We buy for a group of municipal sewer utilities, which award by open tender. Their crews need a wheeled camera crawler on a tether, with a powered reel and operator's console, to find damage without digging.

1. 150 systems a year, mid-priced. Bids are weighed on price and service life.
2. Round pipes of 200 to 400 mm bore, with the camera within 10 mm of the pipe's axis. It may be set before each run.
3. Work up to 160 m from the manhole, on level wet pipe, at 0.15 m/s or more.
4. View ahead, and square onto the wall all round the pipe. A full turn of view takes 10 s at most. The crawler brings its own light.
5. Crawler up to 18 kg, and up to 700 mm long with its tether plugged in, so that it turns into the pipe from a 1,000 mm manhole. Crews lower it on their own hook of 10 mm round bar.
6. The crawler works under 1 m of water. Crews must be able to check its tightness without opening it.
7. The reel takes in 160 m in 10 minutes and lays it evenly. Distance is shown to within 1%.
8. A dead crawler must be drawn back from the street without power.
9. One person wheels the street unit on pavement; two lift it into a van. Stowed, it fits a bay 600 mm wide, 800 mm deep and 850 mm high. The whole system weighs at most 100 kg.
10. Supply is a 110 V generator with an IEC C13 lead; 400 W is available.
11. One emergency stop halts crawler and reel. Neither restarts by itself.
12. The street unit works at the roadside, also in rain.
13. The maker is a general equipment builder with machining, sheet metal, welding and assembly, and outside suppliers for castings, forgings, plastic and rubber mouldings, gears, springs, electronics, heat treatment and coatings.

## Design

**What 160 m of tether asks of a small crawler**

The tether sets the drive. A cable with a coax for video, two power cores and a twisted pair for commands is 8.9 mm thick, and 183 m of it weighs 15 kg. With 160 m out, 13 kg drags behind the crawler. At a friction of 0.4 that is 51 N, and rolling adds about 8 N, so I need 59 N.

To pull 59 N the crawler needs weight. If it weighs 16 kg (157 N), its tyres need a grip of 0.38. An aluminium body would be a third as heavy as a brass one and would slip, so the body is brass. The 18 kg limit leaves no room for much more.

I consider a motor for each side. A round pipe steers the crawler by itself, and two 32 mm motors abreast would fill 64 of the body's 66 mm. One motor therefore drives six wheels. The tyres are 114 mm across and the crawler is 127 mm wide. In a 200 mm pipe their shoulders meet the wall about 36 degrees either side of the invert.

The gearmotor lies lengthwise and gives 6 N m at 43.5 rpm. A 27:18 spur pair drives a line shaft, and three 15:28 pairs drive the axles, 1.24:1 down in all. After losses I count on 4.4 N m at the axles: 4.4 / 0.057 = 77 N, at 0.21 m/s. Bevel gears would need the line shaft to cross the axles' own axes. Crossed helical gears let it pass 24.3 mm below them, unbroken.

The price is point contact. I estimate 1300 MPa on the flanks at rated pull and 1490 MPa with one axle in the air, still to be proved by an endurance run. The gears are case-hardened 16MnCr5, blackened and packed in grease. Thrust ball bearings take their end load, and bronze blocks carry the line shaft.

A two-way roller clutch lets the wheels run free on the way back after a short reverse turn of the motor.

**Camera on the axis, behind one window**

With these tyres the pipe's axis lies 82 mm above the wheels' contact plane in a 200 mm pipe, and 192 mm in a 400 mm pipe. Spacer blocks for each size would get lost, and a single swinging arm would tilt the view. I use a parallelogram with 195 mm links, which keeps the head level from 82 to 245 mm. With 160 mm links the camera would stand 20 mm behind the crawler's nose in a 400 mm pipe, and would see brass instead of the wall below. With these it stands 26 mm ahead of the nose.

The setting may be made before the run, so the arm has no motor and no seal. Two disc spring stacks press with 1.3 kN each: 2 x 2 faces x 1300 N x 0.15 x 4.7 mm = 3.7 N m, against about 1.4 N m from head and arm. A knock from above or below moves the arm instead of bending it.

A head that turns in the water needs moving seals. I put both camera axes behind a fixed polycarbonate dome, so the head has only static seals. The pan axis lies 7 mm ahead of the bezel, which keeps the middle of the side view clear. Pan reaches 92 degrees each way; rotation is endless through a slip ring. The motors give about 0.17 N m in rotation and 0.045 N m in pan, while a camera of a few grams needs only thousandths. The dome's 36 mm limits me to a 12 mm camera of 640 x 480 pixels.

**The reel**

Nine layers of 28 turns at a mean diameter of 238 mm hold 188 m. The drum is 250 mm wide on a 160 mm core, and its 380 mm flanges stand 32 mm above the full coil.

It hangs between two 10 mm aluminium plates that hold the bearings directly. A welded frame would need machining afterwards to line them up.

The reel motor gives 8 N m, or 20 N m at the drum through a 2.5:1 belt. That could pull the trolley over, which I estimate happens at 210 N. A friction clutch therefore slips at about 13.5 N m on the drum: 88 N of pull when full, 160 N on the bare core. A spring-applied brake of 32 N m holds the drum without power. A crawler hanging from a full drum asks 157 N x 0.154 m = 24 N m.

The same belt turns a self-reversing screw of 9 mm lead, one tether width a turn. Its guide head leads the tether level between two sheaves, under a sprung counter wheel. The spring gives 46 N at 28 mm from the pivot, so 18 N at the wheel, 72 mm out.

For a dead crawler, the brake's lever latches open and a 160 mm crank goes on the end of that screw. Suppose the wheels are locked too. The worst point is about midway: 63 N from the crawler and 30 N from 93 m of tether, at a coil radius of 129 mm, make 12 N m, or 75 N at the grip.

**Processes at 150 a year**

The body is milled from billet. A casting would save chips, but the roof between gear case and board bay is 3 mm thick and must stay tight. Covers, links and panels are laser-cut, and the console is bent from 1.5 mm steel. Axles, hubs and stubs are turned. The large side covers are vacuum-formed ABS with 4 degrees of draft, because an injection tool of that size cannot pay for itself here. Tyres are pressed in a simple mould and bonded to their hubs.

I buy motors, clutches, brake, slip rings, level-wind screw, supplies, screen, gamepad and gas alarm.

**Leads, assembly and service**

The tether's power cores have about 4.4 ohms there and back. At 2.3 A they lose 10 V of 36 V, and the crawler's board still feeds the motor its 24 V. Two wire ropes from a clamp to the crawler's tail take the pull, so the plug stays slack. A coiled lead follows the arm.

In the crawler, the gears go in from below and the axles through them from the side, then the drive as one unit, then the belly plate. Tail, board and cover follow, then arm and head. Each wheel comes off with one nut. In the street unit, the wound drum goes onto the right plate before the level wind and cross members, and the left plate closes the frame. With the left shell off, a window in the plate reaches the tether's plug and anchor, so a tether is changed without taking out the drum.

**Against the brief**

The model that follows does not have the protection from rain asked for below, nor is there yet a ramp that is light enough; both hold up its release.

- Pipes and camera height: met. The arm reaches the pipe's axis at 200 mm and at 400 mm.
- 160 m: 183 m of tether is met; the pull is to be tested. Grease on the pipe may take the grip of 0.38 away.
- Speed: met, 0.21 m/s at rated load.
- View: met, 92 degrees each way, and a turn in 6.3 s. Straight down in a 400 mm pipe the middle of the picture passes 26 mm ahead of the nose, which hides all that lies more than about 12 degrees behind that middle. The light is to be tested: besides four front lamps there are 18 side lamps all round the head's rim, because a strip in the upper rim alone would give the wall below little.
- Crawler length: met, 646 mm with the arm down. Mass: about 16 kg, to be weighed.
- Hook: met; the clip's mouth is 11 mm high.
- 1 m of water: to be tested. A valve in the tail allows a pressure check of the board bay without opening. The gear case, with its shaft seals, and the head are closed off from the bay, and that valve would miss them, so each has one of its own. The head's is in its back. The gear case's is in the body's side between two wheels, high beside the motor and away from the greased gears.
- Rewind: met, 7.5 minutes even at the bare core's speed. Even laying is to be tested.
- Distance: to be tested. A loss of 0.3 mm from the counter's soft tyre uses up the whole 1%, so it needs regular calibration.
- Recovery by hand: to be tested. It takes 75 N at the crank, and friction where the tether bends into the pipe comes on top.
- Van bay: met, 508 x 691 x 756 mm. System: 90 kg by design without ramp and gas alarm, to be weighed with both.
- Wheeling: to be tested. Tipping the unit back onto its two wheels takes about 150 N at the handle.
- Lifting: missed for routine work. Two people carry 37 kg each, so I advise a ramp. It must come with each unit and may weigh 8 kg: 100 kg less the system's 90 kg and 2 kg for the gas alarm. One so light has still to be found, and whether it may replace the lift is a question to the buyer.
- Supply: the C13 lead and 110 V are met, by a C14 inlet and supplies for 110/230 V. The 400 W are to be tested, as the margin is thin. With both drives at their limits, reel 178 W, tether 36 V x 3.2 A = 115 W, and computer, screen and gas alarm 37 W make 330 W, or about 379 W from the mains at 87% efficiency.
- Emergency stop: met. It drops a contactor that only the power button pulls in again.
- Rain: missed without a cover. The console and rear panel have open vents, and narrow gaps run along the console's ends. Water could reach the mains there, so vents and gaps must be closed, the console's fittings sealed and the mains plug hooded; how the console's heat then escapes has to be worked out. The reel stays open in front for the wet tether, so its motor, clutch, brake and slip ring must be guarded from splashes.
- Price: not costed; parts and labour must be priced for 150 systems a year before a bid.
- Service life: not shown. Besides the tests of gears and tether, the hours that seals, bearings and belt last have to be worked out before release.

Other weak spots are mine too. If a single axle takes the whole pull, its gear bears that only briefly. How much of a run this can be must be calculated before release, and the drive board's 3 A limit lowered if the flanks would not last. The sheaves bend the tether to a radius of 3.6 diameters, so its life needs a test. The reel should face the manhole within about 45 degrees, because the upright rollers only fend the tether off. I claim no explosion protection. Sewer gas can ignite, so an explosion-protected gas alarm of at most 2 kg comes with each unit and hangs in the manhole. Its relay closes the stop circuit through a socket in the rear panel, so that gas or a pulled plug drops the contactor. It cannot sense gas at a crawler 160 m up the pipe. The buyer must say which sewers need a certified crawler, and this one must stay out of them.

design.py (build123d, millimetres) builds the pieces and their assembly, and ends with product, the parts list, where each made piece names the folder of its shop programs. Its other words: bodies: what moves as one, the first standing still; joins: how the copies of a body hold; joints: a tree, each at 0 in the pose drawn; stops: copies that meet at the end of a range; loops: pins that close a linkage; couples: gears, screws, belts and cables; springs: their two ends; cables: drawn only; order: each copy with the way it comes from, and how far; show: about six seconds of the product at work; beside: lies by the product; yearly: how many are made in a year; spec: the ratings, loads, sizes and flows of such a product; drives: what moves each axis; tools: tool points with their payload; unit: two parts of one bought reducer or screw. Part 1 of 5:

FILE: design.py
"""Sewer inspection system: six-wheel camera crawler, trolley with powered reel and console, gamepad."""
import functools
import math

from build123d import *


PX, NX, PY, NY, PZ, NZ = (1, 0, 0), (-1, 0, 0), (0, 1, 0), (0, -1, 0), (0, 0, 1), (0, 0, -1)
SIDES = (-1, 1)
BASE = (Align.CENTER, Align.CENTER, Align.MIN)
CUT = Mode.SUBTRACT
PITCH = {1.6: 0.35, 2: 0.4, 2.5: 0.45, 3: 0.5, 4: 0.7, 5: 0.8, 6: 1, 8: 1.25, 10: 1.5}
CLEAR = {1.6: 1.8, 2: 2.4, 2.5: 2.9, 3: 3.4, 4: 4.5, 5: 5.5, 6: 6.6, 8: 9}
SUNK_HEAD = {3: (6.72, 1.86), 4: (8.96, 2.48), 5: (11.2, 3.1)}
GASKET_T, GASKET_GAP = 1.0, 0.8      # sheet, and as squeezed
RUN, GLUE = 0.04, 0.05               # running clearance, off the shaft; play of a bonded seat
LEAD_IN, O_RING_LEAD_IN = 0.5, 1     # chamfers at the mouths of seats
END_TAP, FRAME_TAP = (4, 9), (6, 18)  # thread and depth in the ends of ties and pins, and of the frame's bars


def polar(r, degrees, centre=(0, 0)):
    return centre[0] + r * math.cos(math.radians(degrees)), centre[1] + r * math.sin(math.radians(degrees))


def circle_of(r, count, start=0):
    return [polar(r, start + k * 360 / count) for k in range(count)]


def mirrored(points):
    return [(s * a, b) for a, b in points for s in (SIDES if a else (1,))]


# ---------------------------------------------------------------- crawler: x to the tail, origin under the middle axle
WHEEL_D, WHEELBASE = 114, 152
AXLE_Z = WHEEL_D / 2
AXLES = (-WHEELBASE, 0, WHEELBASE)
BODY_W, BODY_BOTTOM, DECK_Z, BODY_TOP = 66, 23, 74, 91
NOSE_X, STEP_X, TAIL_X = -215, 9, 245
BODY_SIDE = [(NOSE_X, 50), (NOSE_X, 62), (-188, DECK_Z), (STEP_X, DECK_Z), (STEP_X, BODY_TOP), (TAIL_X, BODY_TOP),
             (TAIL_X, 35), (233, BODY_BOTTOM), (-194, BODY_BOTTOM)]
BELLY_BEVEL, DECK_BEVEL, DECK_BEVEL_X = 5, 3, (-118, -32)
GUARD_X, GUARD_T, GUARD_TOP = (-178, -126), 6, 94
FOOT_W, FOOT_X, FOOT_RIDGE_X, FOOT_TOP = 38, -52, (-38, -7), 101
SILL_X, SILL_TOP = -22, 78                                          # stops the heels of the upper links
TROUGH_X, TROUGH_W, TROUGH_FLOOR, TROUGH_R = -171, 46, 52, 6.5      # the head's chin stows in the nose
GEAR_POCKET, GEAR_POCKET_TOP = 17, 70
GEAR_SLOT, GEAR_SLOT_TOP, HUMP = (24, 14), 74.5, (29, 20)           # the front gear's rim runs under a hump between the guards
CHANNEL_X, CHANNEL_W, CHANNEL_TOP = (AXLES[0] - GEAR_POCKET, 187), 33, 47      # gear channel, open below and packed with 60 g of EP gear grease
MOTOR_ROOM_X, MOTOR_ROOM_TOP = (AXLES[1] - GEAR_POCKET, AXLES[2] + GEAR_POCKET), 75
BAY_X, BAY_W, BAY_FLOOR = (18, 236), 48, 78                         # board bay under the cover
WELL_X, WELL_FLOOR = 190, 44                                        # room behind the connector
WIRE_HOLE, WIRE_GROMMET = (40, 12.5), (3, 5)                        # the grommet keeps the grease out of the bay
COVER_X, COVER_W, COVER_T = (10, 244), 65, 3
COVER_Z = BODY_TOP + GASKET_GAP
COVER_SCREWS = [(x, s * 28) for x in (23, 75, 127, 179, 231) for s in SIDES]
BELLY_X, BELLY_W, BELLY_T = (-178, 198), 56, 3
BELLY_SCREWS = [(x, s * 22.5) for x in range(-170, 191, 60) for s in SIDES]
AXLE_D, BUSH_D, SEAL_D, SEAL_T, BUSH_FLANGE = 10, 14, 19, 5, 1
AXLE_SHOULDER, AXLE_SQUARE, AXLE_END, SQUARE_AF = 37, 51.5, 62, 7
AXLE_CONE, AXLE_NECK = 35, 8.4                                      # DIN 3760 lead-in for the seal's lip, and seat of the hub
# Crossed helical final gears, as large as the body takes. Their fine teeth and low pressure angle keep two pairs in contact (contact ratio 2.2),
# so that the flanks bear 1300 MPa at the rated pull, and 1490 MPa with one axle off the ground. They run backward when the crawler is hauled in.
HELICAL_M, HELICAL_PRESSURE, HELIX = 0.8, 14.5, 45
HELICAL_Z, PINION_Z = 28, 15                                        # on the axles, and on the line shaft
HELICAL_R, PINION_R = (HELICAL_M * z / 2 / math.cos(math.radians(HELIX)) for z in (HELICAL_Z, PINION_Z))
THRUST, THRUST_PLAY, THRUST_WASHER = (10, 18, 5.5), 0.1, 1.6        # F10-18M ball bearings take the end thrust of the gears
GEAR_W, GEAR_HUB_D, GEAR_PIN_AT, PIN_D, PIN_L, BACKLASH = 8, 14.5, 7.3, 3, 14, 0.08
GEAR_HUB_END = CHANNEL_W / 2 - THRUST[2] - THRUST_PLAY
SPUR_M, SPUR_Z, SPUR_PINION_Z, SPUR_X = 1, 27, 18, 123              # on the clutch, and on the line shaft
SPUR_HUB_END, SPUR_PIN_AT, HUB_FILLET = 12, 8, 0.8
LINE_Z = AXLE_Z - HELICAL_R - PINION_R
MOTOR_Z = LINE_Z + SPUR_M * (SPUR_Z + SPUR_PINION_Z) / 2
LINE_ENDS, PINION_WAY = (-164, 181), (1, -1, 1)                     # the side of each pinion on which its block stands
BLOCK_T, BLOCK_W, BLOCK_BOTTOM, BLOCK_SCREW_Y = 12, CHANNEL_W - 0.06, 24, 10      # the channel's walls and roof line up blocks and plates
BLOCK_COUNTERBORE = (8, 4.5)
BLOCKS = [x + way * (GEAR_HUB_END + THRUST[2] + THRUST_PLAY + BLOCK_T / 2) for x, way in zip(AXLES, PINION_WAY)]
BULKHEAD_X, BULKHEAD_T, BULKHEAD_SCREW_Y = 89, 7, 4
GEAR_PLATE_X, GEAR_PLATE_SCREW_Y = SPUR_X + GEAR_W / 2 + 0.5, 11    # bears both spur gears on their far side
MOTOR_D, MOTOR_L, MOTOR_PILOT, MOTOR_SCREWS = 32, 71, 16, circle_of(13, 4, 45)      # 32 mm planetary gearmotor
CLUTCH_L = 14
DRIVE_BOARD = (92, 46, 1.6)
DRIVE_BOARD_X, DRIVE_BOARD_HOLES, BOARD_SPACER = 154, [(x, s * 19.5) for x in (-41, 29) for s in SIDES], 2
HEAT_PAD_X, HEAT_PAD = -32.5, (25, 30, 2.5)                         # squeezed by a fifth under the motor bridge, it takes its heat to the body
TYRE_Y, TYRE_SHOULDER, LUGS, LUG_DEPTH, LUG_GAP, LUG_SLANT = (34.5, 63.5), 10, 16, 4, 6, 14
HUB_D, HUB_SPIGOT_D, HUB_Y, NUT_WELL_D = 80, 42, (AXLE_CONE, 52, 60), 18
FACE_D, FACE_T, FACE_SCREWS = 52, 3, circle_of(17, 4, 45)
CAP_Z, CAP_D, CAP_T, CAP_SPIGOT, CAP_SCREWS = 60, 46, 13, (24, 8), circle_of(17.5, 4, 45)
VALVE_AT, EYES = (17, 84), [(s * 26, 42) for s in SIDES]
GEAR_VALVE_AT = (76, 69)                                            # in the side, high beside the motor and away from the greased gears
ELBOW_X, ELBOW_TAP, LEAD_BORE_Z, LEAD_THREAD = -29, 13, 84.5, 8     # the head's lead runs from the bay through the arm's foot
CLIP_PATH, CLIP_W, CLIP_T = [(85, 2), (54, 2), (27, 20), (6, 13.5)], 30, 4      # carries the crawler on a lowering hook of up to 10 mm
CLIP_SCREWS = [(65, 0), (77, 0)]

# camera arm: a parallelogram, set by hand
ARM_L, ARM_ANGLE, LINK_W, LINK_T, LINK_HEEL, PIVOT_D = 195, 23, 13, 3, 12, 5      # so long that the camera clears the nose in a 400 mm pipe
PIVOT_BUSH_D, CLAMP_PIVOT_D = 7, 6
UPPER_FOOT, LOWER_FOOT = (-14, 95), (-44, 83)
UPPER_TIE, LOWER_TIE, TIE_D, LINK_PLAY, PIVOT_TAP = 80, 100, 8, 0.05, 8.2
CLAMP_WASHER = (6.2, 12.5, 2.95)                                    # 2 x 2 disc springs DIN 2093 A 12.5, 3.4 high when free, press with 1.3 kN
LINK_Y = FOOT_W / 2
UPPER_HEAD, LOWER_HEAD = polar(ARM_L, 180 - ARM_ANGLE, UPPER_FOOT), polar(ARM_L, 180 - ARM_ANGLE, LOWER_FOOT)
_dx, _dz = UPPER_FOOT[0] - LOWER_FOOT[0], UPPER_FOOT[1] - LOWER_FOOT[1]
ARM_LOWEST = math.degrees(math.asin(LINK_W / math.hypot(_dx, _dz)) - math.atan2(_dz, _dx))     # link on link, with the head's top 104 above the belly
ARM_HIGHEST = math.degrees(math.asin((UPPER_FOOT[1] - SILL_TOP - LINK_W / 2) / LINK_HEEL))     # heel meets the sill

# camera head: own frame with x across, y up, z from the face to the back, origin on the roll axis
HEAD_PIVOT = (20, 57.5)
HEAD_AT = (UPPER_HEAD[0] - HEAD_PIVOT[1], 0, UPPER_HEAD[1] - HEAD_PIVOT[0])
HEAD_L, HEAD_CHIN, HEAD_RELIEF, WING_END = 49, 26.5, (19.5, 20), 39
LAMPS, LAMP_D = mirrored([(10.5, 27.5), (29.5, 17.5)]), 15
BEZEL_T, SEAT_T, BEZEL_SCREWS = 3, 3, mirrored([(0, 37), (24.5, 30.5), (25, 3.5), (0, -23)])
BEZEL_BEVEL, BEZEL_COUNTERBORE = 1, (4.3, 2)
CROWN_SCREWS, CROWN_SCREW_AT, CROWN_TAP = (10, 20, 30), 3, 5        # two rows of bright heads on the shoulders take the scuffing of the pipe
SIDE_LAMPS, SIDE_STRIP, SIDE_LAMP_D = 18, (1.2, 4), 3                # a strip let in all round the rim lights the wall and side pipes
SIDE_LEAD, SIDE_LEAD_D = (8, 2.7), 1.5
DOME_D, DOME_WALL, DOME_RIM, PAN_Z = 36, 1.5, 39, -14
DOME_SEAL, DOME_GROOVE = (34, 2), (34, 39.2, 0.7)                   # the O-ring under the dome's rim is squeezed by a quarter
FRONT_BORE, ROLL_SEAT, BACK_FLOOR = (31, 20), (16, 21), 31
LAMP_WIRE_Y, WIRE_WAY_Y, WIRE_WAY_D = 30, 29, 6                     # one bore, open to the roll motor's pocket, takes its leads and the lamps'
WIRE_GROOVE, WIRE_GROOVE_FLOOR = (12, 65), 28                       # both leads pass under the retainer and rise in the wall, clear of the roll pinion
ROLL_MOTOR_FLOOR, ROLL_MOTOR_PILOT, ROLL_SHAFT_D = 9, 4.1, 3
ROLL_D, ROLL_SHOULDER_D, ROLL_PASSAGE, SPINDLE_BORE, SPIGOT_D = 8, 10.4, 14, 5, 7
PAN_PIN_D, PAN_DOWEL_D, PAN_MOTOR_D, MAGNET_D = 2, 1.5, 6, 2
PAN_FLAT = 0.75                                                     # from the axis of the pan motor's D shaft
PAN_RANGE, PAN_STOP_R, PAN_SLOT_W = 92, 3.5, 2                      # a pin of the yoke runs in a slot of the pan gear
SLIP_RING_D, LEAD_SLOT, FINE_BACKLASH = 8, (5, 7), 0.05
SLIP_ROTOR_D, ROTOR_SLEEVE_L, SLEEVE_GRIP = 3, 5, 0.03              # a soft sleeve turns the rotor, and lets it find its own axis
LEAD_BUSH_BORE, LEAD_BUSH_L = 4.2, 4                                # keeps the camera's lead off the edge of the spindle's bore
LAMP_POCKET, LAMP_BOARD_T, LAMP_SCREWS = (14, 8, 7), 1.0, mirrored([(20, 22.5)])
FINE_M, ROLL_Z, ROLL_PINION_Z, PAN_GEAR_Z, PAN_PINION_Z = 0.5, 50, 40, 38, 22
ROLL_MOTOR_Y = FINE_M * (ROLL_Z + ROLL_PINION_Z) / 2
WIRE_GROOVE_ENDS = [(0, WIRE_WAY_Y), polar(*WIRE_GROOVE, (0, ROLL_MOTOR_Y))]
PAN_MOTOR_Z = PAN_Z + FINE_M * (PAN_GEAR_Z + PAN_PINION_Z) / 2
ROLL_GEAR_AT, ROLL_SET_AT, PAN_GEAR_Y = (35, 38, 43), 40.5, (-9.7, -7.7)
RETAINER_T, RETAINER_SCREWS, ROLL_MOTOR_SCREWS = 2, mirrored([(10.5, 13)]), mirrored([(4.5, ROLL_MOTOR_Y)])
RETAINER_HOLE = 2.1                                                 # close on its screws, which so fix the roll gears' centre distance
BACK_Z, BACK_T, BACK_SCREWS = HEAD_L + GASKET_GAP, 14, mirrored([(12.5, -16.5), (14, 34)])
BACK_STEP_Y, BACK_STEP_T = -5.5, 6                                  # thinner at the chin, which stows in the nose
HEAD_GLAND_Y, HEAD_VALVE_AT, HEAD_BOARD_SCREWS, HEAD_BOARD_T = 25, (8.5, 6), mirrored([(7.5, 19)]), 1.0
YOKE_W, YOKE_GAP, YOKE_ARM, YOKE_BASE, SPINDLE_END = 14, 10, 13, (16.5, 19.5), 44
CRADLE_W, CRADLE_Y, CRADLE_L, CAMERA_D, PAN_DOWELS = 16, (-7.7, 9.7), 10, 12, mirrored([(6.2, 2.5)])

# strain clamp on the tether
TETHER_D = 8.9
CLAMP_AT, CLAMP_HEADING, CLAMP_TILT, CLAMP_L, CLAMP_D, CLAMP_BODY = (460, -190), 112, 30, 72, 42, 30
CLAMP_SCREW_X, CLAMP_SCREW_Z, CLAMP_GAP, CLAMP_ROPE_Y, ROPE_HOLE = 12, (8, 22), 0.3, 14, 3.3
ROPE_D, ROPE_END = 2, (6, 10)

# ---------------------------------------------------------------- trolley: x from the front panel back, y across
TROLLEY_AT, TROLLEY_YAW = (466, 10, 0), 14.5
INSIDE, PLATE_T = 190, 10
PLATE_SIZE, PLATE_R, PLATE_MID = (468, 664), 85, (228, 348)
OUTSIDE = INSIDE + PLATE_T
PLATE_WINDOWS = [((70, 190), (500, 590)), ((266, 386), (500, 590)), ((190, 300), (330, 460)),
                 ((70, 170), (110, 370)), ((295, 395), (130, 320)), ((190, 275), (70, 190))]     # left plate only
SHELL_WALL, SHELL_SLAB, SHELL_CROWN, SHELL_EDGE, SHELL_DRAFT, SHELL_GAP = 2.5, 34, 54, 13, 4, 0.5
CROWN_FOOT, CROWN_TOP, PAD_SLOPE = (410, 610), (225, 460), 25
PAD_TOP, PAD_SIDE = [(52, 86), (186, 315)], [(55, 64), (215, 298)]
RECESS_FLOOR, RECESS_R, RECESS_FLARE, RECESS_SILL = 16, (9, 17), 9, 6
SHELL_SCREWS = [(s * 212, z) for s in SIDES for z in (-180, 0, 180)] + [(s * 92, t * 310) for s in SIDES for t in SIDES]
SHEET_T, SHEET_R, PANEL_W = 1.5, 3, 2 * INSIDE - 1
REAR_X, BELLY_Z, TRAY_Z = 456, 30, 516
MEMBER, MEMBER_HOLES, MEMBER_TRAY_HOLES = 20, (-160, -60, 60, 160), (-110, 110)
_in = SHEET_T + MEMBER / 2
MEMBERS = [(_in, TRAY_Z - 10), (REAR_X - SHEET_T - _in, TRAY_Z - 10), (_in, 290), (REAR_X - _in, 210), (68, BELLY_Z + _in), (340, BELLY_Z + _in)]
SLOPE_FOOT, HOOD_TOP, HOOD_HEM = 575, 692, 489
_run = HOOD_TOP - SLOPE_FOOT
HOOD_PATH = [(0, HOOD_HEM), (0, SLOPE_FOOT), (_run, HOOD_TOP), (REAR_X - SHEET_T - _run, HOOD_TOP), (REAR_X - SHEET_T, SLOPE_FOOT), (REAR_X - SHEET_T, HOOD_HEM)]
FRONT_PATH = [(356, BELLY_Z), (56, BELLY_Z), (0, 86), (0, 308)]
REAR_PANEL_Z, REAR_USB, ALARM_AT = (160, 518), (-150, 300), (150, 300)
TRAY_X, TRAY_W, TRAY_LIP, TRAY_LIP_X = (3, 452), 372, 14, (28, 427)
BAR_SIZE, BAR_Z, BAR_SCREWS = (16, 40), 454, (-11, 11)
POST_X, POST_T, POST_SCREWS, POST_TONGUE = (145, 311), 16, (620, 645), 10
GRIP_AT, GRIP_D = (239, 723), 28
LINER_T, LINER_BOTTOM, LINER_INSET, HOOD_GAP = 1.5, 518.5, 2, 0.3   # the liners close the console's ends
# console, on the slope: (to the right, up the slope)
SCREEN_AT, SCREEN_SIZE, SCREEN_STUDS = (-52, 82), (208, 146), [(s * 112, t * 55) for s in SIDES for t in SIDES]
OVERLAY_AT, OVERLAY_SIZE, OVERLAY_T = (127, 78), (114, 146), 1
KNOB_AT, STOP_AT, ROCKER_AT, POWER_AT, USB_AT = (95, 114), (154, 118), (97, 62), (89, 24), [(121, 24), (153, 24)]
PANEL_HOLE, ROCKER_HOLE = 22.3, (19.2, 12.9)
MEDIA_AT, MEDIA_SIZE, IR_AT, INLET_AT, INLET_SIZE = (-122, 543), (100, 24), (-26, 562), (60, 546), (48, 28)
LID_SIZE, LID_T, LID_HINGE, LID_SCREWS = (156, 220), 4, (113, 701), (-90, 0, 90)
LID_TAB = (18, 60)                                                  # stands over the console's edge when shut
# supplies and controls on the tray: centre, size, grams
UNITS = {"Reel supply": ((337, -30), (115, 215, 30), 760), "Tether supply": ((225, -95), (97, 159, 30), 480),
         "Computer supply": ((358, 128), (99, 82, 30), 230), "Computer": ((210, 85), (130, 180, 45), 1400),
         "Reel driver": ((135, -120), (70, 100, 30), 250), "Contactor": ((140, -35), (60, 45, 58), 300),
         "Tether interface": ((105, 90), (70, 110, 25), 220)}
GROMMETS, GROMMET, EARTH_AT, HOOD_EARTH_AT = [(380, -158), (292, 165), (45, -30)], (14, 20), (421, 128), (140, 546)
LEAD_CLIP_AT, LEAD_CLIP_FOOT, LEAD_CLIP_BORE = (312, 440), (20, 1.5), 8      # holds the leads of brake and slip ring to the left plate, clear of the drum
PLATE_EARTH_AT, HOOD_VENTS, HOOD_VENT = (430, 546), range(-165, 1, 11), (530, 560, 4)
# reel
DRUM_AT, FLANGE_D, FLANGE_T, DRUM_W, CORE_D, CORE_WALL, COIL_D = (232, 252), 380, 4, 250, 160, 3, 316
TIE_RODS, STUB_SCREWS = circle_of(CORE_D / 2 - CORE_WALL - 4.1, 4, 45), circle_of(26, 4, 45)
STUB_D, STUB_FLANGE, STUB_PILOT, STUB_BORE = 28, (66, 8), 30, 14
STUB_LEAD_D = 5                                                     # the slip ring's leads leave by the stub's flange
# The tether's inner end passes the left flange, and is anchored and plugged in on its outside, behind a window of the left plate.
ENTRY_SLOT_Y, ENTRY_SLOT = -88.5, (46, 16)                          # wide enough for the plug
ANCHOR_AT, ANCHOR, ANCHOR_GROOVE = (115, -22), (36, 16, 14), (9, 8)  # squeezes the tether against the flange
JUNCTION_AT, JUNCTION, JUNCTION_EARS = (115, 80), (30, 36, 20), mirrored([(22, -8)])
ANCHOR_HOLES, DRUM_PLUG_L, DRUM_PLUG_AT = mirrored([(11, 0)]), 44, 4
DRUM_STUDS = [(at[0] + x, at[1] + y) for at, holes in ((ANCHOR_AT, ANCHOR_HOLES), (JUNCTION_AT, JUNCTION_EARS)) for x, y in holes]
BRAKE_D, BRAKE_L, BRAKE_HUB, BRAKE_SCREWS = 145, 48, (2, 22), circle_of(50, 3, 30)      # inside the left plate
BRAKE_SHOULDER, CIRCLIP, CIRCLIP_GROOVE = 34, (33, 1.5, 5), (26.6, 1.6)     # the brake's hub lies between a shoulder and a circlip DIN 471 28
DRUM_BEARING, WIND_BEARING = (25, 37, 7), (12, 24, 6)               # 6805, 6901
WIND_CIRCLIP, WIND_GROOVE = (15, 1, 3.4), (11.5, 1.1)               # DIN 471 12, outside the wind screw's left bearing
BELT_Y, BELT_W, PULLEY_W, PULLEY_SEAT = 214.5, 15, 20, 22           # one HTD 5M belt, outside the right plate and under its shell
DRUM_TEETH, MOTOR_TEETH, MOTOR_PULLEY_SEAT, END_FLOAT = 60, 24, 20, 0.6
BELT_SLANT, BELT_SLOT, CLUTCH_HOLE = 50, 3, 72                      # the motor moves so far each way to tension the belt
REEL_MOTOR_AT, REEL_PLATE_Y, REEL_PLATE_T = polar(244, BELT_SLANT, DRUM_AT), -174, 6
REEL_POSTS, REEL_MOTOR_SCREWS, REEL_CLUTCH_SCREWS = [(45, 35), (-45, 42), (42, -45)], circle_of(26, 4, 45), circle_of(37, 4)
SLIP_SCREWS, REEL_ROTOR_D, REEL_SLEEVE_L = circle_of(24, 3, 90), 10, 12      # a soft sleeve turns the rotor, and yields to the drum's end float
GUIDE_RODS, ROD_D = [(45, 456), (155, 456)], 16                     # two rods take the guide head's overhang: 520 and 340 N when the clutch slips
WIND_AT, WIND_D, WIND_LEAD, WIND_TRAVEL = (87.5, 456), 20, 9, 120   # the screw turns its nut round so far from the middle
WIND_OVERRUN, WIND_BODY = 4, 160                                    # the collars stand clear of the reversals, and the nut stays on the screw's body
CARRIAGE_BUSH_D, WIND_NUT_D, WIND_NUT_FLANGE = 20, 30, (34, 4)
# Winding by hand: the brake's lever latches open at the rear panel, and a crank on the wind screw turns the drum through the belt.
LEVER_PIVOT, LEVER_D, LEVER_END, LEVER_SWING, LEVER_THREAD = (80, 172), 8, 170, 6, 10
CRANK_R, CRANK_HEX, CRANK_HEX_Y, CRANK_HOLE = 160, 10, (204, 222), 20
CRANK_Z, CRANK_ARM_D, CRANK_CLIPS = 320, 12, (-50, 50)              # the crank is kept on the rear panel
CLIP_STAND, CLIP_STRIP = 16, (0.6, 12)
ROAD_WHEEL_AT, ROAD_WHEEL_D, ROAD_WHEEL_Y = (440, 75), 150, (155.5, 189.5)
# guide head of the level wind
GUIDE_Y, CARRIAGE_X, CARRIAGE_Z, CARRIAGE_W = 70, (28, 172), (436, 476), 60
GUIDE_ARM, GUIDE_ARM_Y, GUIDE_ARM_SCREWS = (-36, 72, 18, 10), 14, (-28, -15, 34, 62)
GUIDE_ARM_TAP = 11.5
GUIDE_KNOBS, GUIDE_KNOB_D, GUIDE_KNOB_L, CABLE_TIE_X = [(-44, s * 11) for s in SIDES], 14, 6, 22
COUNTER_AT, COUNTER_D, COUNTER_W, HOOD_R, GUIDE_W, CHEEK_T = (-94, 462), 62, 16, (35, 41), 42, 3
CHEEK_SIDE = [(-118, 371), (3, 378), (3, 430), (-8, 430), (-8, 472), (-138, 472), (-138, 388), (-161, 373), (-161, 361), (-134, 361)]
CHEEK_SCREWS, CHEEK_LOBE = [(-50, 462), (-21.5, 462)], 21
# Two grooved sheaves take the tether's bends, at a radius of 3.6 diameters. Between them it runs level and straight through the counter's nip.
SHEAVE_ROOT, SHEAVE_D, SHEAVE_W, SHEAVE_GROOVE, SHEAVE_HUB = 56, 64, 14, 10, 20
PINCH_D, NIP_Z = 12, COUNTER_AT[1] - (COUNTER_D + TETHER_D) / 2
PINCH_AT = (COUNTER_AT[0], NIP_Z - (TETHER_D + PINCH_D) / 2)
TETHER_BEND = (SHEAVE_ROOT + TETHER_D) / 2
SHEAVES = ENTRY_AT, EXIT_AT = [(x, NIP_Z - TETHER_BEND) for x in (-45, -125.5)]
ENCODER_SCREWS, BOX_SCREWS, BOX_SIZE, BOX_DROP = circle_of(10, 3, 90), mirrored([(24, -38)]), (60, 74, 48), 16
COUNTER_TYRE, ENCODER_D, ENCODER_L, COUNTER_FLOAT = 3, 30, 32, 3    # wheel and encoder float so far each way in the cheek's hole
COUNTER_PIVOT, COUNTER_ARM_R, COUNTER_ARM_W, COUNTER_ARM_T = (-22, 443), 8, GUIDE_W - 0.6, 8
COUNTER_KNEE_X, COUNTER_BLOCK_X = -75, -58
SPRING_X, SPRING_Z, SPRING_SEAT = -50, (446, 467), 10
SPRING_WIRE, SPRING_D, SPRING_COILS, SPRING_FREE = 1.2, 9.6, 6, 30  # presses the wheel on the tether with 18 N
BOX_WALL, BOX_GROMMET, BOX_GROMMET_Z, ENCODER_SHAFT = 3, (4, 8), 38, 6
BOX_SILL, BOX_POCKET = 21, (9, 3)                                   # the pocket covers the screw of the pinch roller's pin
ROLLER_X, ROLLER_Y, ROLLER_D, ROLLER_Z, ROLLER_PIN = -162, 12, 12, (372, 452), 8
ROLLER_SILL_X, ROLLER_SILL_T, ROLLER_SILL_W, ROLLER_SILL_R = (-168, -134), 10, 13.5, 4
SILL_SCREWS = [(x, ROLLER_Z[0] - ROLLER_SILL_T / 2) for x in (-154, -141)]
BRIDGE_X, BRIDGE_SCREW_X = (-176, -133), -140
GUIDE_PINS = [PINCH_AT, COUNTER_PIVOT, *SHEAVES]
CHEEK_BOLTS = GUIDE_PINS + CHEEK_SCREWS + SILL_SCREWS
# tow handle
TOW_X, TOW_Y, TOW_TOP, TOW_R, TOW_D, TOW_END, TOW_TRAVEL = 480, 104, 1062, 35, 19, 500, 320
LOCK_COLLAR = (38, 14)
SLEEVE_D, SLEEVE_WALL, SLEEVE_Z, TOW_PIN_Z, TOW_LOCK_Z = 25, 2.8, (165, 702), 522, 660
FOAM_D, FOAM_END, TOW_WALL, TOW_PIN_D = 28, 1024, 1.5, 4
# gamepad
PAD_AT, PAD_YAW, PAD_FACE = (165, -272, 0), -34, 48


# ================================================================ features that many pieces share
def place(point, z=PZ, x=None):
    return Location(Plane(origin=point, z_dir=z, x_dir=x))


def pad(x, y, z, r=0, mode=Mode.ADD):
    """A block between the limits x, y and z, with upright corners of radius r."""
    with BuildSketch(Plane.XY.offset(z[0])) as plan:
        with Locations((sum(x) / 2, sum(y) / 2)):
            RectangleRounded(x[1] - x[0], y[1] - y[0], r) if r else Rectangle(x[1] - x[0], y[1] - y[0])
    extrude(plan.sketch, z[1] - z[0], mode=mode)


def both(size, centre=0):
    return centre - size / 2, centre + size / 2


def outline(points, r=0):
    """A polygon; r rounds all corners, a third number in a point only that one."""
    flat = [p[:2] for p in points]
    clockwise = sum(a[0] * b[1] - a[1] * b[0] for a, b in zip(flat, flat[1:] + flat[:1])) < 0
    with BuildSketch() as shape:
        Polygon(*(flat[::-1] if clockwise else flat), align=None)
        for p in points:
            if radius := (p[2] if len(p) > 2 else r):
                fillet(shape.vertices().sort_by_distance((p[0], p[1], 0))[0], radius)
    return shape.sketch


def hull(circles):
    """The taut outline round circles (x, y, r), given anticlockwise."""
    turns = [math.degrees(math.atan2(b[1] - a[1], b[0] - a[0]) - math.acos((a[2] - b[2]) / math.dist(a[:2], b[:2])))
             for a, b in zip(circles, circles[1:] + circles[:1])]
    edges = []
    for k, a in enumerate(circles):
        b, start, end = circles[(k + 1) % len(circles)], turns[k - 1], turns[k]
        edges.append(Edge.make_three_point_arc(*(polar(a[2], t, a) for t in (start, start + (end - start) % 360 / 2, end))))
        edges.append(Edge.make_line(polar(a[2], end, a), polar(b[2], end, b)))
    return Face(Wire(edges))


def raise_up(shape, z, mode=Mode.ADD):
    extrude(Pos(0, 0, z[0]) * shape, z[1] - z[0], dir=PZ, mode=mode)


def across(shape, y, mode=Mode.ADD):
    """Extrudes a shape drawn in x and z between the limits y."""
    extrude(Plane.XZ.offset(-y[0]) * shape, y[1] - y[0], dir=PY, mode=mode)


def turn(profile, mode=Mode.ADD):
    """Revolves a profile of (radius, z) about Z."""
    revolve(Plane.XZ * outline(profile), Axis.Z, mode=mode)


def round_bar(d, z, at=(0, 0), mode=Mode.ADD):
    with Locations((*at, z[0])):
        Cylinder(d / 2, z[1] - z[0], align=BASE, mode=mode)


def hex_bar(af, z, mode=Mode.ADD):
    raise_up(outline(circle_of(af / math.sqrt(3), 6)), z, mode)


def on(points, z):
    return [(x, y, z) for x, y in points]


def drill(points, way, d, depth):
    with Locations(*[place(p, way) for p in points]):
        Cylinder(d / 2, depth, align=BASE, mode=CUT)


def tap(points, way, m, depth, through=False):
    """A tapped hole; a blind one has three pitches of core hole below the thread."""
    drill(points, way, m, depth)
    if not through:
        drill(points, way, m - PITCH[m], depth + 3 * PITCH[m])


def lead_in(points, way, d, c=LEAD_IN):
    with Locations(*[place(p, way) for p in points]):
        Cone(d / 2 + c, d / 2, c, align=BASE, mode=CUT)


def countersink(points, way, m, depth):
    drill(points, way, CLEAR[m], depth)
    with Locations(*[place(p, way) for p in points]):
        Cone(SUNK_HEAD[m][0] / 2, m / 2, SUNK_HEAD[m][1], align=BASE, mode=CUT)


def sleeve_profile(bore, d, z, c=0.3):
    """A ring with its outer edges chamfered by c."""
    return [(bore / 2, z[0]), (d / 2 - c, z[0]), (d / 2, z[0] + c), (d / 2, z[1] - c), (d / 2 - c, z[1]), (bore / 2, z[1])]


def gear_outline(module, teeth, backlash, helix=0, pressure_angle=20):
    """Involute teeth in the transverse plane, one tooth on +x."""
    slant = math.cos(math.radians(helix))
    pitch_r, pressure = module * teeth / slant / 2, math.atan(math.tan(math.radians(pressure_angle)) / slant)
    base_r, tip_r, root_r = pitch_r * math.cos(pressure), pitch_r + module, pitch_r - 1.25 * module
    involute = lambda r: math.tan(a := math.acos(min(base_r / r, 1))) - a
    half = lambda r: math.degrees(math.pi / 2 / teeth - backlash / slant / 2 / pitch_r + involute(pitch_r) - involute(r))
    low = max(base_r, root_r + 0.3 * module)
    radii, heel = [low + (tip_r - low) * k / 4 for k in range(5)], half(low) + math.degrees(0.2 * module / root_r)
    edges = []
    for k in range(teeth):
        a, step = k * 360 / teeth, 360 / teeth
        rise, fall = ([Vector(polar(root_r, a + s * heel)), *(Vector(polar(r, a + s * half(r))) for r in radii)] for s in SIDES)
        edges += [Edge.make_spline(rise), Edge.make_three_point_arc(rise[-1], polar(tip_r, a), fall[-1]), Edge.make_spline(fall[::-1]),
                  Edge.make_three_point_arc(fall[0], polar(root_r, a + step / 2), polar(root_r, a + step - heel))]
    return Face(Wire(edges))


def midline(path, t):
    """The middle of a sheet of thickness t that lies to the right of path."""
    ways = [(Vector(b) - Vector(a)).normalized() for a, b in zip(path, path[1:])]
    rights = [Vector(w.Y, -w.X) for w in ways]
    return [tuple(Vector(p) + (a + b) * (t / 2 / (1 + a.dot(b))))[:2] for p, a, b in zip(path, rights[:1] + rights, rights + rights[-1:])]


def folded(middle, t, r):
    """The section of a sheet that is bent along its middle line with inside radius r."""
    skins = [midline(middle, s * t) for s in SIDES]
    lefts = [(b[0] - a[0]) * (c[1] - b[1]) > (b[1] - a[1]) * (c[0] - b[0]) for a, b, c in zip(middle, middle[1:], middle[2:])]
    sides = [[skin[0], *((*p, r + t * (left == (s > 0))) for p, left in zip(skin[1:], lefts)), skin[-1]] for s, skin in zip(SIDES, skins)]
    return outline(sides[0] + sides[1][::-1])


def thread(male, d, start, end, pitch=None):
    return {"male": male, "d": d, "pitch": pitch or PITCH[d], "from": list(start), "to": list(end)}


# ================================================================ standard parts
@functools.cache
def make_cap_screw(m, length):
    """ISO 4762"""
    head = {1.6: 3, 2: 3.8, 2.5: 4.5, 3: 5.5, 4: 7, 5: 8.5, 6: 10}[m]
    with BuildPart() as screw:
        turn([(0, -length), (0.38 * m, -length), (m / 2, 0.12 * m - length), (m / 2, 0), (head / 2, 0), (head / 2, 0.9 * m), (head / 2 - 0.1 * m, m), (0, m)])
        hex_bar(0.8 * m, (0.45 * m, m), CUT)
    return screw.part


@functools.cache
def make_button_screw(m, length):
    """ISO 7380"""
    with BuildPart() as screw:
        turn([(0, -length), (0.38 * m, -length), (m / 2, 0.12 * m - length), (m / 2, 0), (0.95 * m, 0), (0.95 * m, 0.08 * m), (0.75 * m, 0.35 * m), (0.4 * m, 0.55 * m), (0, 0.55 * m)])
        hex_bar(0.62 * m, (0.22 * m, 0.55 * m), CUT)
    return screw.part


@functools.cache
def make_sunk_screw(m, length):
    """ISO 10642"""
    with BuildPart() as screw:
        turn([(0, -length), (0.38 * m, -length), (m / 2, 0.12 * m - length), (m / 2, -SUNK_HEAD[m][1]), (SUNK_HEAD[m][0] / 2, 0), (0, 0)])
        hex_bar(0.62 * m, (-0.44 * m, 0), CUT)
    return screw.part


@functools.cache
def make_pan_screw(m, length):
    """ISO 7045"""
    with BuildPart() as screw:
        turn([(0, -length), (0.38 * m, -length), (m / 2, 0.12 * m - length), (m / 2, 0), (m, 0), (m, 0.36 * m), (0.6 * m, 0.8 * m), (0, 0.8 * m)])
        for a, b in ((m, 0.25 * m), (0.25 * m, m)):
            pad(both(a), both(b), (0.35 * m, m), mode=CUT)
    return screw.part


@functools.cache
def make_set_screw(m, length):
    """ISO 4026"""
    with BuildPart() as screw:
        turn([(0, -length), (0.38 * m, -length), (m / 2, 0.12 * m - length), (m / 2, 0), (0, 0)])
        hex_bar(m / 2, (-0.4 * length, 0), CUT)
    return screw.part


@functools.cache
def make_nut(m, af, height, collar=0):
    with BuildPart() as nut:
        hex_bar(af, (0, height))
        if collar:
            round_bar(0.9 * af, (height, height + collar))
        round_bar(m, (0, height + collar), mode=CUT)
    return nut.part


@functools.cache
def make_ring(bore, d, height):
    """Washers, spacers, seals, plain bushes, spring pins and the rings of ball bearings; lips, slits and balls not drawn"""
    with BuildPart() as ring:
        round_bar(d, (0, height))
        round_bar(bore, (0, height), mode=CUT)
    return ring.part


def make_inner_ring(bore, d, width):
    return make_ring(bore, bore + 0.32 * (d - bore), width)


def make_outer_ring(bore, d, width):
    return make_ring(bore + 0.32 * (d - bore) + 0.1, d, width)


def make_sleeve(shaft, bore, length):
    """Of silicone, squeezed between a shaft and a bore; drawn free."""
    return make_ring(shaft * (1 - SLEEVE_GRIP), bore * (1 + SLEEVE_GRIP), length)


def make_thrust_race():
    """Shaft washer and ball cage; z = 0 lies on the gear's hub."""
    return make_ring(THRUST[0], THRUST[1] - 0.2, THRUST[2] - THRUST_WASHER - 0.05)


def make_thrust_washer():
    return make_ring(THRUST[0] + 0.2, THRUST[1], THRUST_WASHER)


@functools.cache
def make_stand_off(m, af, length, stud):
    with BuildPart() as post:
        hex_bar(af, (0, length))
        round_bar(m, (-stud, 0))
        drill([(0, 0, length)], NZ, m, length - 3)
    return post.part


@functools.cache
def make_pin(d, length):
    """Dowels and magnets."""
    with BuildPart() as pin:
        turn(sleeve_profile(0, d, (0, length), 0.1 * d))
    return pin.part


@functools.cache
def make_rod(m, length):
    with BuildPart() as rod:
        turn(sleeve_profile(0, m, (-length, 0), 0.1 * m))
    return rod.part


def make_o_ring(bore, cord):
    with BuildPart() as ring:
        Torus((bore + cord) / 2, cord / 2)
    return ring.part


# ================================================================ crawler
def make_body():
    half = BODY_W / 2
    with BuildPart() as body:
        across(outline(BODY_SIDE), both(BODY_W))
        foot = [(FOOT_X, -LINK_Y), (STEP_X, -LINK_Y, 4.3), (STEP_X, -half), (STEP_X + 2, -half), (STEP_X + 2, half), (STEP_X, half), (STEP_X, LINK_Y, 4.3), (FOOT_X, LINK_Y)]
        raise_up(outline(foot), (DECK_Z, BODY_TOP))
        pad(FOOT_RIDGE_X, both(FOOT_W), (BODY_TOP, FOOT_TOP))
        sill = [(FOOT_X, -LINK_Y), (SILL_X, -LINK_Y, 4.3), (SILL_X, -half), (STEP_X, -half), (STEP_X, half), (SILL_X, half), (SILL_X, LINK_Y, 4.3), (FOOT_X, LINK_Y)]
        raise_up(outline(sill), (DECK_Z, SILL_TOP))
        pad(both(HUMP[0], AXLES[0]), both(HUMP[1]), (DECK_Z, SILL_TOP), 6.5)
        pad((NOSE_X - 10, TROUGH_X), both(TROUGH_W), (TROUGH_FLOOR, DECK_Z), TROUGH_R, CUT)
        for s in SIDES:
            pad(GUARD_X, both(GUARD_T, s * (half - GUARD_T / 2)), (DECK_Z, GUARD_TOP))
            # bevels that clear the pipe's wall
            corner = [(s * (half - BELLY_BEVEL), BODY_BOTTOM), (s * half, BODY_BOTTOM), (s * half, BODY_BOTTOM + BELLY_BEVEL)]
            extrude(Plane.YZ.offset(NOSE_X) * outline(corner), TAIL_X - NOSE_X, dir=PX, mode=CUT)
            vee = [(s * (half + 1), DECK_Z - DECK_BEVEL - 1), (s * (half + 1), DECK_Z + 1), (s * (half - DECK_BEVEL - 1), DECK_Z + 1)]
            extrude(Plane.YZ.offset(DECK_BEVEL_X[0]) * outline(vee), DECK_BEVEL_X[1] - DECK_BEVEL_X[0], dir=PX, mode=CUT)
            with Locations(*[(x, s * (half + 1), DECK_Z - DECK_BEVEL - 1) for x in DECK_BEVEL_X]):
                Cone(0, DECK_BEVEL + 2, DECK_BEVEL + 2, align=BASE, mode=CUT)
            # bush and seal seats, arm pivots
            drill([(x, s * half, AXLE_Z) for x in AXLES], (0, -s, 0), BUSH_D, half)
            drill([(x, s * half, AXLE_Z) for x in AXLES], (0, -s, 0), SEAL_D, SEAL_T + BUSH_FLANGE)
            lead_in([(x, s * half, AXLE_Z) for x in AXLES], (0, -s, 0), SEAL_D)
            tap([(UPPER_FOOT[0], s * LINK_Y, UPPER_FOOT[1])], (0, -s, 0), 5, 11)
            tap([(LOWER_FOOT[0], s * LINK_Y, LOWER_FOOT[1])], (0, -s, 0), 4, 9)
        # gear case
        pad(CHANNEL_X, both(CHANNEL_W), (BODY_BOTTOM, CHANNEL_TOP), 6.5, CUT)
        pad(both(2 * GEAR_POCKET, AXLES[0]), both(CHANNEL_W), (BODY_BOTTOM, GEAR_POCKET_TOP), 6.5, CUT)
        pad(both(GEAR_SLOT[0], AXLES[0]), both(GEAR_SLOT[1]), (BODY_BOTTOM, GEAR_SLOT_TOP), 6.5, CUT)
        pad(MOTOR_ROOM_X, both(CHANNEL_W), (BODY_BOTTOM, MOTOR_ROOM_TOP), 6.5, CUT)
        tap([(x, s * BLOCK_SCREW_Y, CHANNEL_TOP) for x in BLOCKS for s in SIDES], PZ, 4, 9)
        tap(on(BELLY_SCREWS, BODY_BOTTOM), PZ, 3, 8)
        tap([(GEAR_VALVE_AT[0], -half, GEAR_VALVE_AT[1])], PY, 5, 9)
        drill([(GEAR_VALVE_AT[0], -half, GEAR_VALVE_AT[1])], PY, 5 - PITCH[5], half - CHANNEL_W / 2 + 1)
        # board bay
        pad(BAY_X, both(BAY_W), (BAY_FLOOR, BODY_TOP), 6.5, CUT)
        pad((WELL_X, BAY_X[1]), both(BAY_W), (WELL_FLOOR, BODY_TOP), 6.5, CUT)
        tap(on(COVER_SCREWS, BODY_TOP), NZ, 3, 8)
        tap([(DRIVE_BOARD_X + x, y, BAY_FLOOR) for x, y in DRIVE_BOARD_HOLES], NZ, 2.5, 6)
        drill([(*WIRE_HOLE, BAY_FLOOR)], NZ, WIRE_GROMMET[1], BAY_FLOOR - MOTOR_ROOM_TOP)
        countersink([(GEAR_PLATE_X + BULKHEAD_T / 2, s * GEAR_PLATE_SCREW_Y, BAY_FLOOR) for s in SIDES], NZ, 3, BAY_FLOOR - MOTOR_ROOM_TOP)
        drill([(BULKHEAD_X + BULKHEAD_T / 2, s * BULKHEAD_SCREW_Y, BAY_FLOOR) for s in SIDES], NZ, CLEAR[3], BAY_FLOOR - MOTOR_ROOM_TOP)
        # way for the head's lead, plugged at its front end
        drill([(FOOT_X, 0, LEAD_BORE_Z)], PX, LEAD_THREAD - PITCH[LEAD_THREAD], BAY_X[0] - FOOT_X)
        tap([(FOOT_X, 0, LEAD_BORE_Z)], PX, LEAD_THREAD, 8)
        tap([(ELBOW_X, 0, FOOT_TOP)], NZ, LEAD_THREAD, ELBOW_TAP)
        # tail
        drill([(TAIL_X, 0, CAP_Z)], NX, CAP_SPIGOT[0], TAIL_X - BAY_X[1])
        lead_in([(TAIL_X, 0, CAP_Z)], NX, CAP_SPIGOT[0], O_RING_LEAD_IN)
        tap([(TAIL_X, y, CAP_Z + z) for y, z in CAP_SCREWS], NX, 3, 6)
        tap([(TAIL_X, *VALVE_AT)], NX, 5, TAIL_X - BAY_X[1] + 1, through=True)
        tap([(TAIL_X, y, z) for y, z in EYES], NX, 4, 9)
    return body.part


def make_top_cover():
    with BuildPart() as cover:
        pad(COVER_X, both(COVER_W), (0, COVER_T), 3)
        chamfer(cover.edges().group_by(Axis.Z)[-1], 1)
        countersink(on(COVER_SCREWS, COVER_T), NZ, 3, COVER_T)
        drill(on(CLIP_SCREWS, COVER_T), NZ, CLEAR[4], COVER_T)
    return cover.part


def make_top_gasket():
    with BuildPart() as gasket:
        pad(COVER_X, both(COVER_W), (0, GASKET_T), 3)
        pad(BAY_X, both(BAY_W - 2), (0, GASKET_T), 6.5, CUT)
        drill(on(COVER_SCREWS, 0), PZ, CLEAR[3], GASKET_T)
    return gasket.part


def make_belly_plate():
    with BuildPart() as plate:
        pad(BELLY_X, both(BELLY_W), (0, BELLY_T), 5)
        countersink(on(BELLY_SCREWS, 0), PZ, 3, BELLY_T)
    return plate.part


def make_belly_gasket():
    with BuildPart() as gasket:
        pad(BELLY_X, both(BELLY_W), (0, GASKET_T), 5)
        pad(CHANNEL_X, both(CHANNEL_W), (0, GASKET_T), 6.5, CUT)
        drill(on(BELLY_SCREWS, 0), PZ, CLEAR[3], GASKET_T)
    return gasket.part


def make_lifting_clip():
    with BuildPart() as clip:
        across(folded(CLIP_PATH, CLIP_T, 5), both(CLIP_W))
        drill(on(CLIP_SCREWS, 0), PZ, CLEAR[4], CLIP_T)
    return clip.part


BUSH_L = (BODY_W - CHANNEL_W) / 2 - SEAL_T - 0.1
BUSH_PROFILE = [(AXLE_D / 2 + LEAD_IN, 0), (BUSH_D / 2 - 0.4, 0), ((BUSH_D - RUN) / 2, 0.8), ((BUSH_D - RUN) / 2, BUSH_L - BUSH_FLANGE), (SEAL_D / 2 - 0.5, BUSH_L - BUSH_FLANGE),
                (SEAL_D / 2 - 0.5, BUSH_L), (AXLE_D / 2 + LEAD_IN, BUSH_L), (AXLE_D / 2, BUSH_L - LEAD_IN), (AXLE_D / 2, LEAD_IN)]


def make_axle_bush():
    with BuildPart() as bush:
        turn(BUSH_PROFILE)
    return bush.part


AXLE_RELIEF = (4.6, 2)
AXLE_HALF = [((AXLE_D - RUN) / 2, AXLE_CONE), (AXLE_NECK / 2, AXLE_SHOULDER), (AXLE_NECK / 2, AXLE_SQUARE - LEAD_IN), (AXLE_NECK / 2 - LEAD_IN, AXLE_SQUARE),
             (AXLE_RELIEF[0] / 2, AXLE_SQUARE), (AXLE_RELIEF[0] / 2, AXLE_SQUARE + AXLE_RELIEF[1]), (3, AXLE_SQUARE + AXLE_RELIEF[1]), (3, AXLE_END - 0.7), (2.3, AXLE_END), (0, AXLE_END)]


def make_axle():
    with BuildPart() as axle:
        turn(AXLE_HALF + [(r, -z) for r, z in AXLE_HALF[::-1]])
        with BuildSketch(Plane.XY.offset(AXLE_SHOULDER), Plane.XY.offset(-AXLE_SQUARE)):
            Circle(AXLE_D)
            Rectangle(SQUARE_AF - 0.05, SQUARE_AF - 0.05, mode=CUT)
        extrude(amount=AXLE_SQUARE - AXLE_SHOULDER, mode=CUT)
        drill([(-AXLE_D, 0, GEAR_PIN_AT)], PX, PIN_D, 2 * AXLE_D)
    return axle.part


def shaft_bore(z, at=(0, 0)):
    """For axle or line shaft, with a lead-in at each end."""
    round_bar(AXLE_D, z, at, CUT)
    for end, way in zip(z, (PZ, NZ)):
        lead_in([(*at, end)], way, AXLE_D)


def pinned_gear(teeth, hub, pin_at, hub_fillet):
    """hub: its two ends. A pinion's hub reaches almost to the roots of its teeth, and has no fillet."""
    with BuildPart() as gear:
        add(teeth)
        round_bar(GEAR_HUB_D, hub)
        if hub_fillet:
            fillet([w.edge() for face in gear.faces().filter_by(Plane.XY) for w in face.inner_wires()], hub_fillet)
        shaft_bore(hub)
        drill([(-GEAR_HUB_D, 0, pin_at)], PX, PIN_D, 2 * GEAR_HUB_D)
    return gear.part


def helical(teeth, pitch_r, hub_fillet=0):
    """Right-handed, with a hub on each side."""
    twist = math.degrees(GEAR_W * math.tan(math.radians(HELIX)) / pitch_r)
    section = Pos(0, 0, -GEAR_W / 2) * Rot(0, 0, -twist / 2) * gear_outline(HELICAL_M, teeth, BACKLASH, HELIX, HELICAL_PRESSURE)
    return pinned_gear(Solid.extrude_linear_with_rotation(section, (0, 0, 0), (0, 0, GEAR_W), twist), both(2 * GEAR_HUB_END), GEAR_PIN_AT, hub_fillet)


def make_helical_gear():
    return helical(HELICAL_Z, HELICAL_R, HUB_FILLET)


def make_helical_pinion():
    return helical(PINION_Z, PINION_R)


def spur(teeth, hub_fillet=0):
    section = Pos(0, 0, -GEAR_W / 2) * gear_outline(SPUR_M, teeth, BACKLASH)
    return pinned_gear(Solid.extrude(section, (0, 0, GEAR_W)), (-GEAR_W / 2, SPUR_HUB_END), SPUR_PIN_AT, hub_fillet)


def make_spur_gear():
    return spur(SPUR_Z, HUB_FILLET)


def make_spur_pinion():
    return spur(SPUR_PINION_Z)


LINE_PINS = [x + way * GEAR_PIN_AT for x, way in zip(AXLES, PINION_WAY)] + [SPUR_X - SPUR_PIN_AT]
LINE_PROFILE = sleeve_profile(0, AXLE_D - RUN, LINE_ENDS, 0.6)

def make_line_shaft():
    with BuildPart() as shaft:
        turn(LINE_PROFILE)
        drill([(-AXLE_D, 0, z) for z in LINE_PINS], PX, PIN_D, 2 * AXLE_D)
    return shaft.part


def make_bearing_block():
    """x across the crawler, y up, z along the line shaft."""
    low, high = BLOCK_BOTTOM - LINE_Z, CHANNEL_TOP - LINE_Z
    with BuildPart() as block:
        pad(both(BLOCK_W), (low, high), both(BLOCK_T), 1)
        shaft_bore(both(BLOCK_T))
        drill([(s * BLOCK_SCREW_Y, low, 0) for s in SIDES], PY, CLEAR[4], high - low)
        drill([(s * BLOCK_SCREW_Y, low, 0) for s in SIDES], PY, *BLOCK_COUNTERBORE)
    return block.part


def make_bulkhead():
    """Carries gearmotor and clutch; origin on the motor's axis."""
    top = MOTOR_ROOM_TOP - MOTOR_Z
    with BuildPart() as plate:
        pad(both(BLOCK_W), (-MOTOR_D / 2, top), (0, BULKHEAD_T), 1)
        round_bar(MOTOR_PILOT, (0, BULKHEAD_T), mode=CUT)
        lead_in([(0, 0, 0)], PZ, MOTOR_PILOT)
        drill(on(MOTOR_SCREWS, 0), PZ, CLEAR[3], BULKHEAD_T)
        tap([(s * BULKHEAD_SCREW_Y, top, BULKHEAD_T / 2) for s in SIDES], NY, 3, 6)
    return plate.part


def make_gear_plate():
    """Bears the clutch's shaft and the line shaft beside the spur gears, and sets their centres; origin on the motor's axis."""
    top, line = MOTOR_ROOM_TOP - MOTOR_Z, LINE_Z - MOTOR_Z
    with BuildPart() as plate:
        pad(both(BLOCK_W), (line - 9, top), (0, BULKHEAD_T), 1)
        for y in (0, line):
            shaft_bore((0, BULKHEAD_T), (0, y))
        tap([(s * GEAR_PLATE_SCREW_Y, top, BULKHEAD_T / 2) for s in SIDES], NY, 3, 8)
    return plate.part


def make_drive_motor():
    with BuildPart() as motor:
        turn([(0, -MOTOR_L), (15, -MOTOR_L), (15, 40 - MOTOR_L), (MOTOR_D / 2, 40 - MOTOR_L), (MOTOR_D / 2, 0), (7.98, 0), (7.98, 2), (3.05, 2), (3.05, -10), (0, -10)])
        drill(on(MOTOR_SCREWS, 0), NZ, 3, 6)
    return motor.part


def make_motor_shaft(d, z, flat=None, flat_from=3):
    """The turning part of a bought unit, with its flat on +x."""
    with BuildPart() as shaft:
        round_bar(d, z)
        if flat:
            pad((flat, d), both(d), (flat_from, z[1]), mode=CUT)
    return shaft.part


def make_drive_clutch():
    """The motor drives the wheels either way through it; a short turn back frees them, and they stay free without power."""
    with BuildPart() as case:
        turn([(9.05, 0), (MOTOR_D / 2, 0), (MOTOR_D / 2, CLUTCH_L), (AXLE_D / 2, CLUTCH_L), (AXLE_D / 2, 10), (9.05, 10)])
        drill(on(MOTOR_SCREWS, 0), PZ, 3.2, CLUTCH_L)
    return case.part


CLUTCH_GEAR, CLUTCH_END = SPUR_X - BULKHEAD_X - BULKHEAD_T, GEAR_PLATE_X - BULKHEAD_X


def make_drive_clutch_hub():
    """The input, with its D bore; the rollers round it are not drawn"""
    with BuildPart() as hub:
        turn(sleeve_profile(6, 12, (-3.5, 7.5)))
        pad((2.52, 4), both(5), (-3.5, 7.5))
    return hub.part


def make_drive_clutch_shaft():
    """The output, borne in the clutch's case and in the gear plate."""
    r = (AXLE_D - RUN) / 2
    with BuildPart() as shaft:
        turn([(6.05, 0.2), (9, 0.2), (9, 9.9), (r, 9.9), (r, CLUTCH_END - 0.6), (r - 0.6, CLUTCH_END), (0, CLUTCH_END), (0, 7.6), (6.05, 7.6)])
        drill([(-AXLE_D, 0, CLUTCH_GEAR - SPUR_PIN_AT)], PX, PIN_D, 2 * AXLE_D)
    return shaft.part


def make_drive_board():
    with BuildPart() as board:
        pad(both(DRIVE_BOARD[0]), both(DRIVE_BOARD[1]), (0, DRIVE_BOARD[2]), 2)
        drill(on(DRIVE_BOARD_HOLES, 0), PZ, 2.7, DRIVE_BOARD[2])
    return board.part


def make_heat_pad():
    with BuildPart() as heat_pad:
        pad(both(HEAT_PAD[0]), both(HEAT_PAD[1]), (0, HEAT_PAD[2]))
    return heat_pad.part


# wheels: z runs outward from the crawler's middle plane
TYRE_MID = sum(TYRE_Y) / 2


def make_tyre():
    r, (inner, outer) = WHEEL_D / 2, TYRE_Y
    with BuildPart() as tyre:
        turn([(HUB_D / 2, inner), (r - 0.3, inner, 6), (r, TYRE_MID), (r - 0.3, outer, TYRE_SHOULDER), (FACE_D / 2 + 0.3, outer), (FACE_D / 2 + 0.2, HUB_Y[2]),
              (HUB_SPIGOT_D / 2, HUB_Y[2]), (HUB_SPIGOT_D / 2, HUB_Y[1]), (HUB_D / 2, HUB_Y[1])])
        # staggered notches between the shoulder lugs, raked like a tractor's
        for edge, way, start in ((outer, 1, 0), (inner, -1, 180 / LUGS)):
            notch = outline([(-LUG_DEPTH, TYRE_MID), (5, TYRE_MID), (5, edge + way), (-13, edge + way), (-13, edge - way * 1.5), (-LUG_DEPTH - 1, edge - way * 7)])
            for k in range(LUGS):
                rake = Rot(0, 0, start + k * 360 / LUGS) * Pos(r, 0) * Rot(0, 0, LUG_SLANT)
                add(rake * Solid.extrude(Plane.XZ.offset(LUG_GAP / 2) * notch.face(), (0, LUG_GAP, 0)), mode=CUT)
    return tyre.part


HUB_PILOT = SQUARE_AF + 0.2
HUB_PROFILE = [(HUB_PILOT / 2, AXLE_SHOULDER), *AXLE_HALF[1::-1], (HUB_D / 2 - 0.5, HUB_Y[0]), (HUB_D / 2, HUB_Y[0] + 0.5), (HUB_D / 2, HUB_Y[1] - 0.8), (HUB_D / 2 - 0.8, HUB_Y[1]),
               (HUB_SPIGOT_D / 2, HUB_Y[1]), (HUB_SPIGOT_D / 2, HUB_Y[2] - 0.8), (HUB_SPIGOT_D / 2 - 0.8, HUB_Y[2]), (NUT_WELL_D / 2, HUB_Y[2]),
               (NUT_WELL_D / 2, HUB_Y[1]), (HUB_PILOT / 2, HUB_Y[1])]


def make_wheel_hub():
    with BuildPart() as hub:
        turn(HUB_PROFILE)
        pad(both(SQUARE_AF), both(SQUARE_AF), HUB_Y[:2], mode=CUT)
        tap(on(FACE_SCREWS, HUB_Y[2]), NZ, 3, 9)
    return hub.part


FACE_PROFILE = [(NUT_WELL_D / 2, 0), (FACE_D / 2, 0), (FACE_D / 2, FACE_T - 0.5), (FACE_D / 2 - 0.5, FACE_T), (NUT_WELL_D / 2, FACE_T)]


def make_hub_face():
    with BuildPart() as face:
        turn(FACE_PROFILE)
        countersink(on(FACE_SCREWS, FACE_T), NZ, 3, FACE_T)
    return face.part


CAP_GROOVE, CAP_THREAD = (20.8, -5.5, -2.9), 14      # for an O-ring 20 x 2; M14 x 1 for the bulkhead connector
_r = CAP_SPIGOT[0] / 2 - 0.03
CAP_PROFILE = [(CAP_THREAD / 2, -CAP_SPIGOT[1]), (_r - 0.5, -CAP_SPIGOT[1]), (_r, 1 - CAP_SPIGOT[1]), (_r, CAP_GROOVE[1]), (CAP_GROOVE[0] / 2, CAP_GROOVE[1]),
               (CAP_GROOVE[0] / 2, CAP_GROOVE[2]), (_r, CAP_GROOVE[2]), (_r, 0), (CAP_D / 2, 0), (CAP_D / 2, CAP_T - 1.5), (CAP_D / 2 - 1.5, CAP_T), (CAP_THREAD / 2, CAP_T)]


def make_tail_cap():
    with BuildPart() as cap:
        turn(CAP_PROFILE)
        drill(on(CAP_SCREWS, CAP_T), NZ, CLEAR[3], CAP_T)
        drill(on(CAP_SCREWS, CAP_T), NZ, 6, 5)
    return cap.part


def make_tether_socket():
    with BuildPart() as socket:
        round_bar(CAP_THREAD, (-12, 0))
        hex_bar(19, (0, 5))
        round_bar(14, (5, 22))
        round_bar(9, (12, 22), mode=CUT)
        for at in [(0, 0), *circle_of(2.8, 5)]:
            round_bar(1, (12, 19), at)
    return socket.part


PLUG_L = 78


def make_tether_plug():
    with BuildPart() as plug:
        turn([(7, 0), (10, 0), (11, 1), (11, 13), (10, 14), (7.5, 14), (7.5, 22), (9, 23), (9, 48), (7, 52), (5.5, PLUG_L), (0, PLUG_L), (0, 10), (7, 10)])
        drill(on(circle_of(11.4, 12), 0), PZ, 2, 14)
    return plug.part
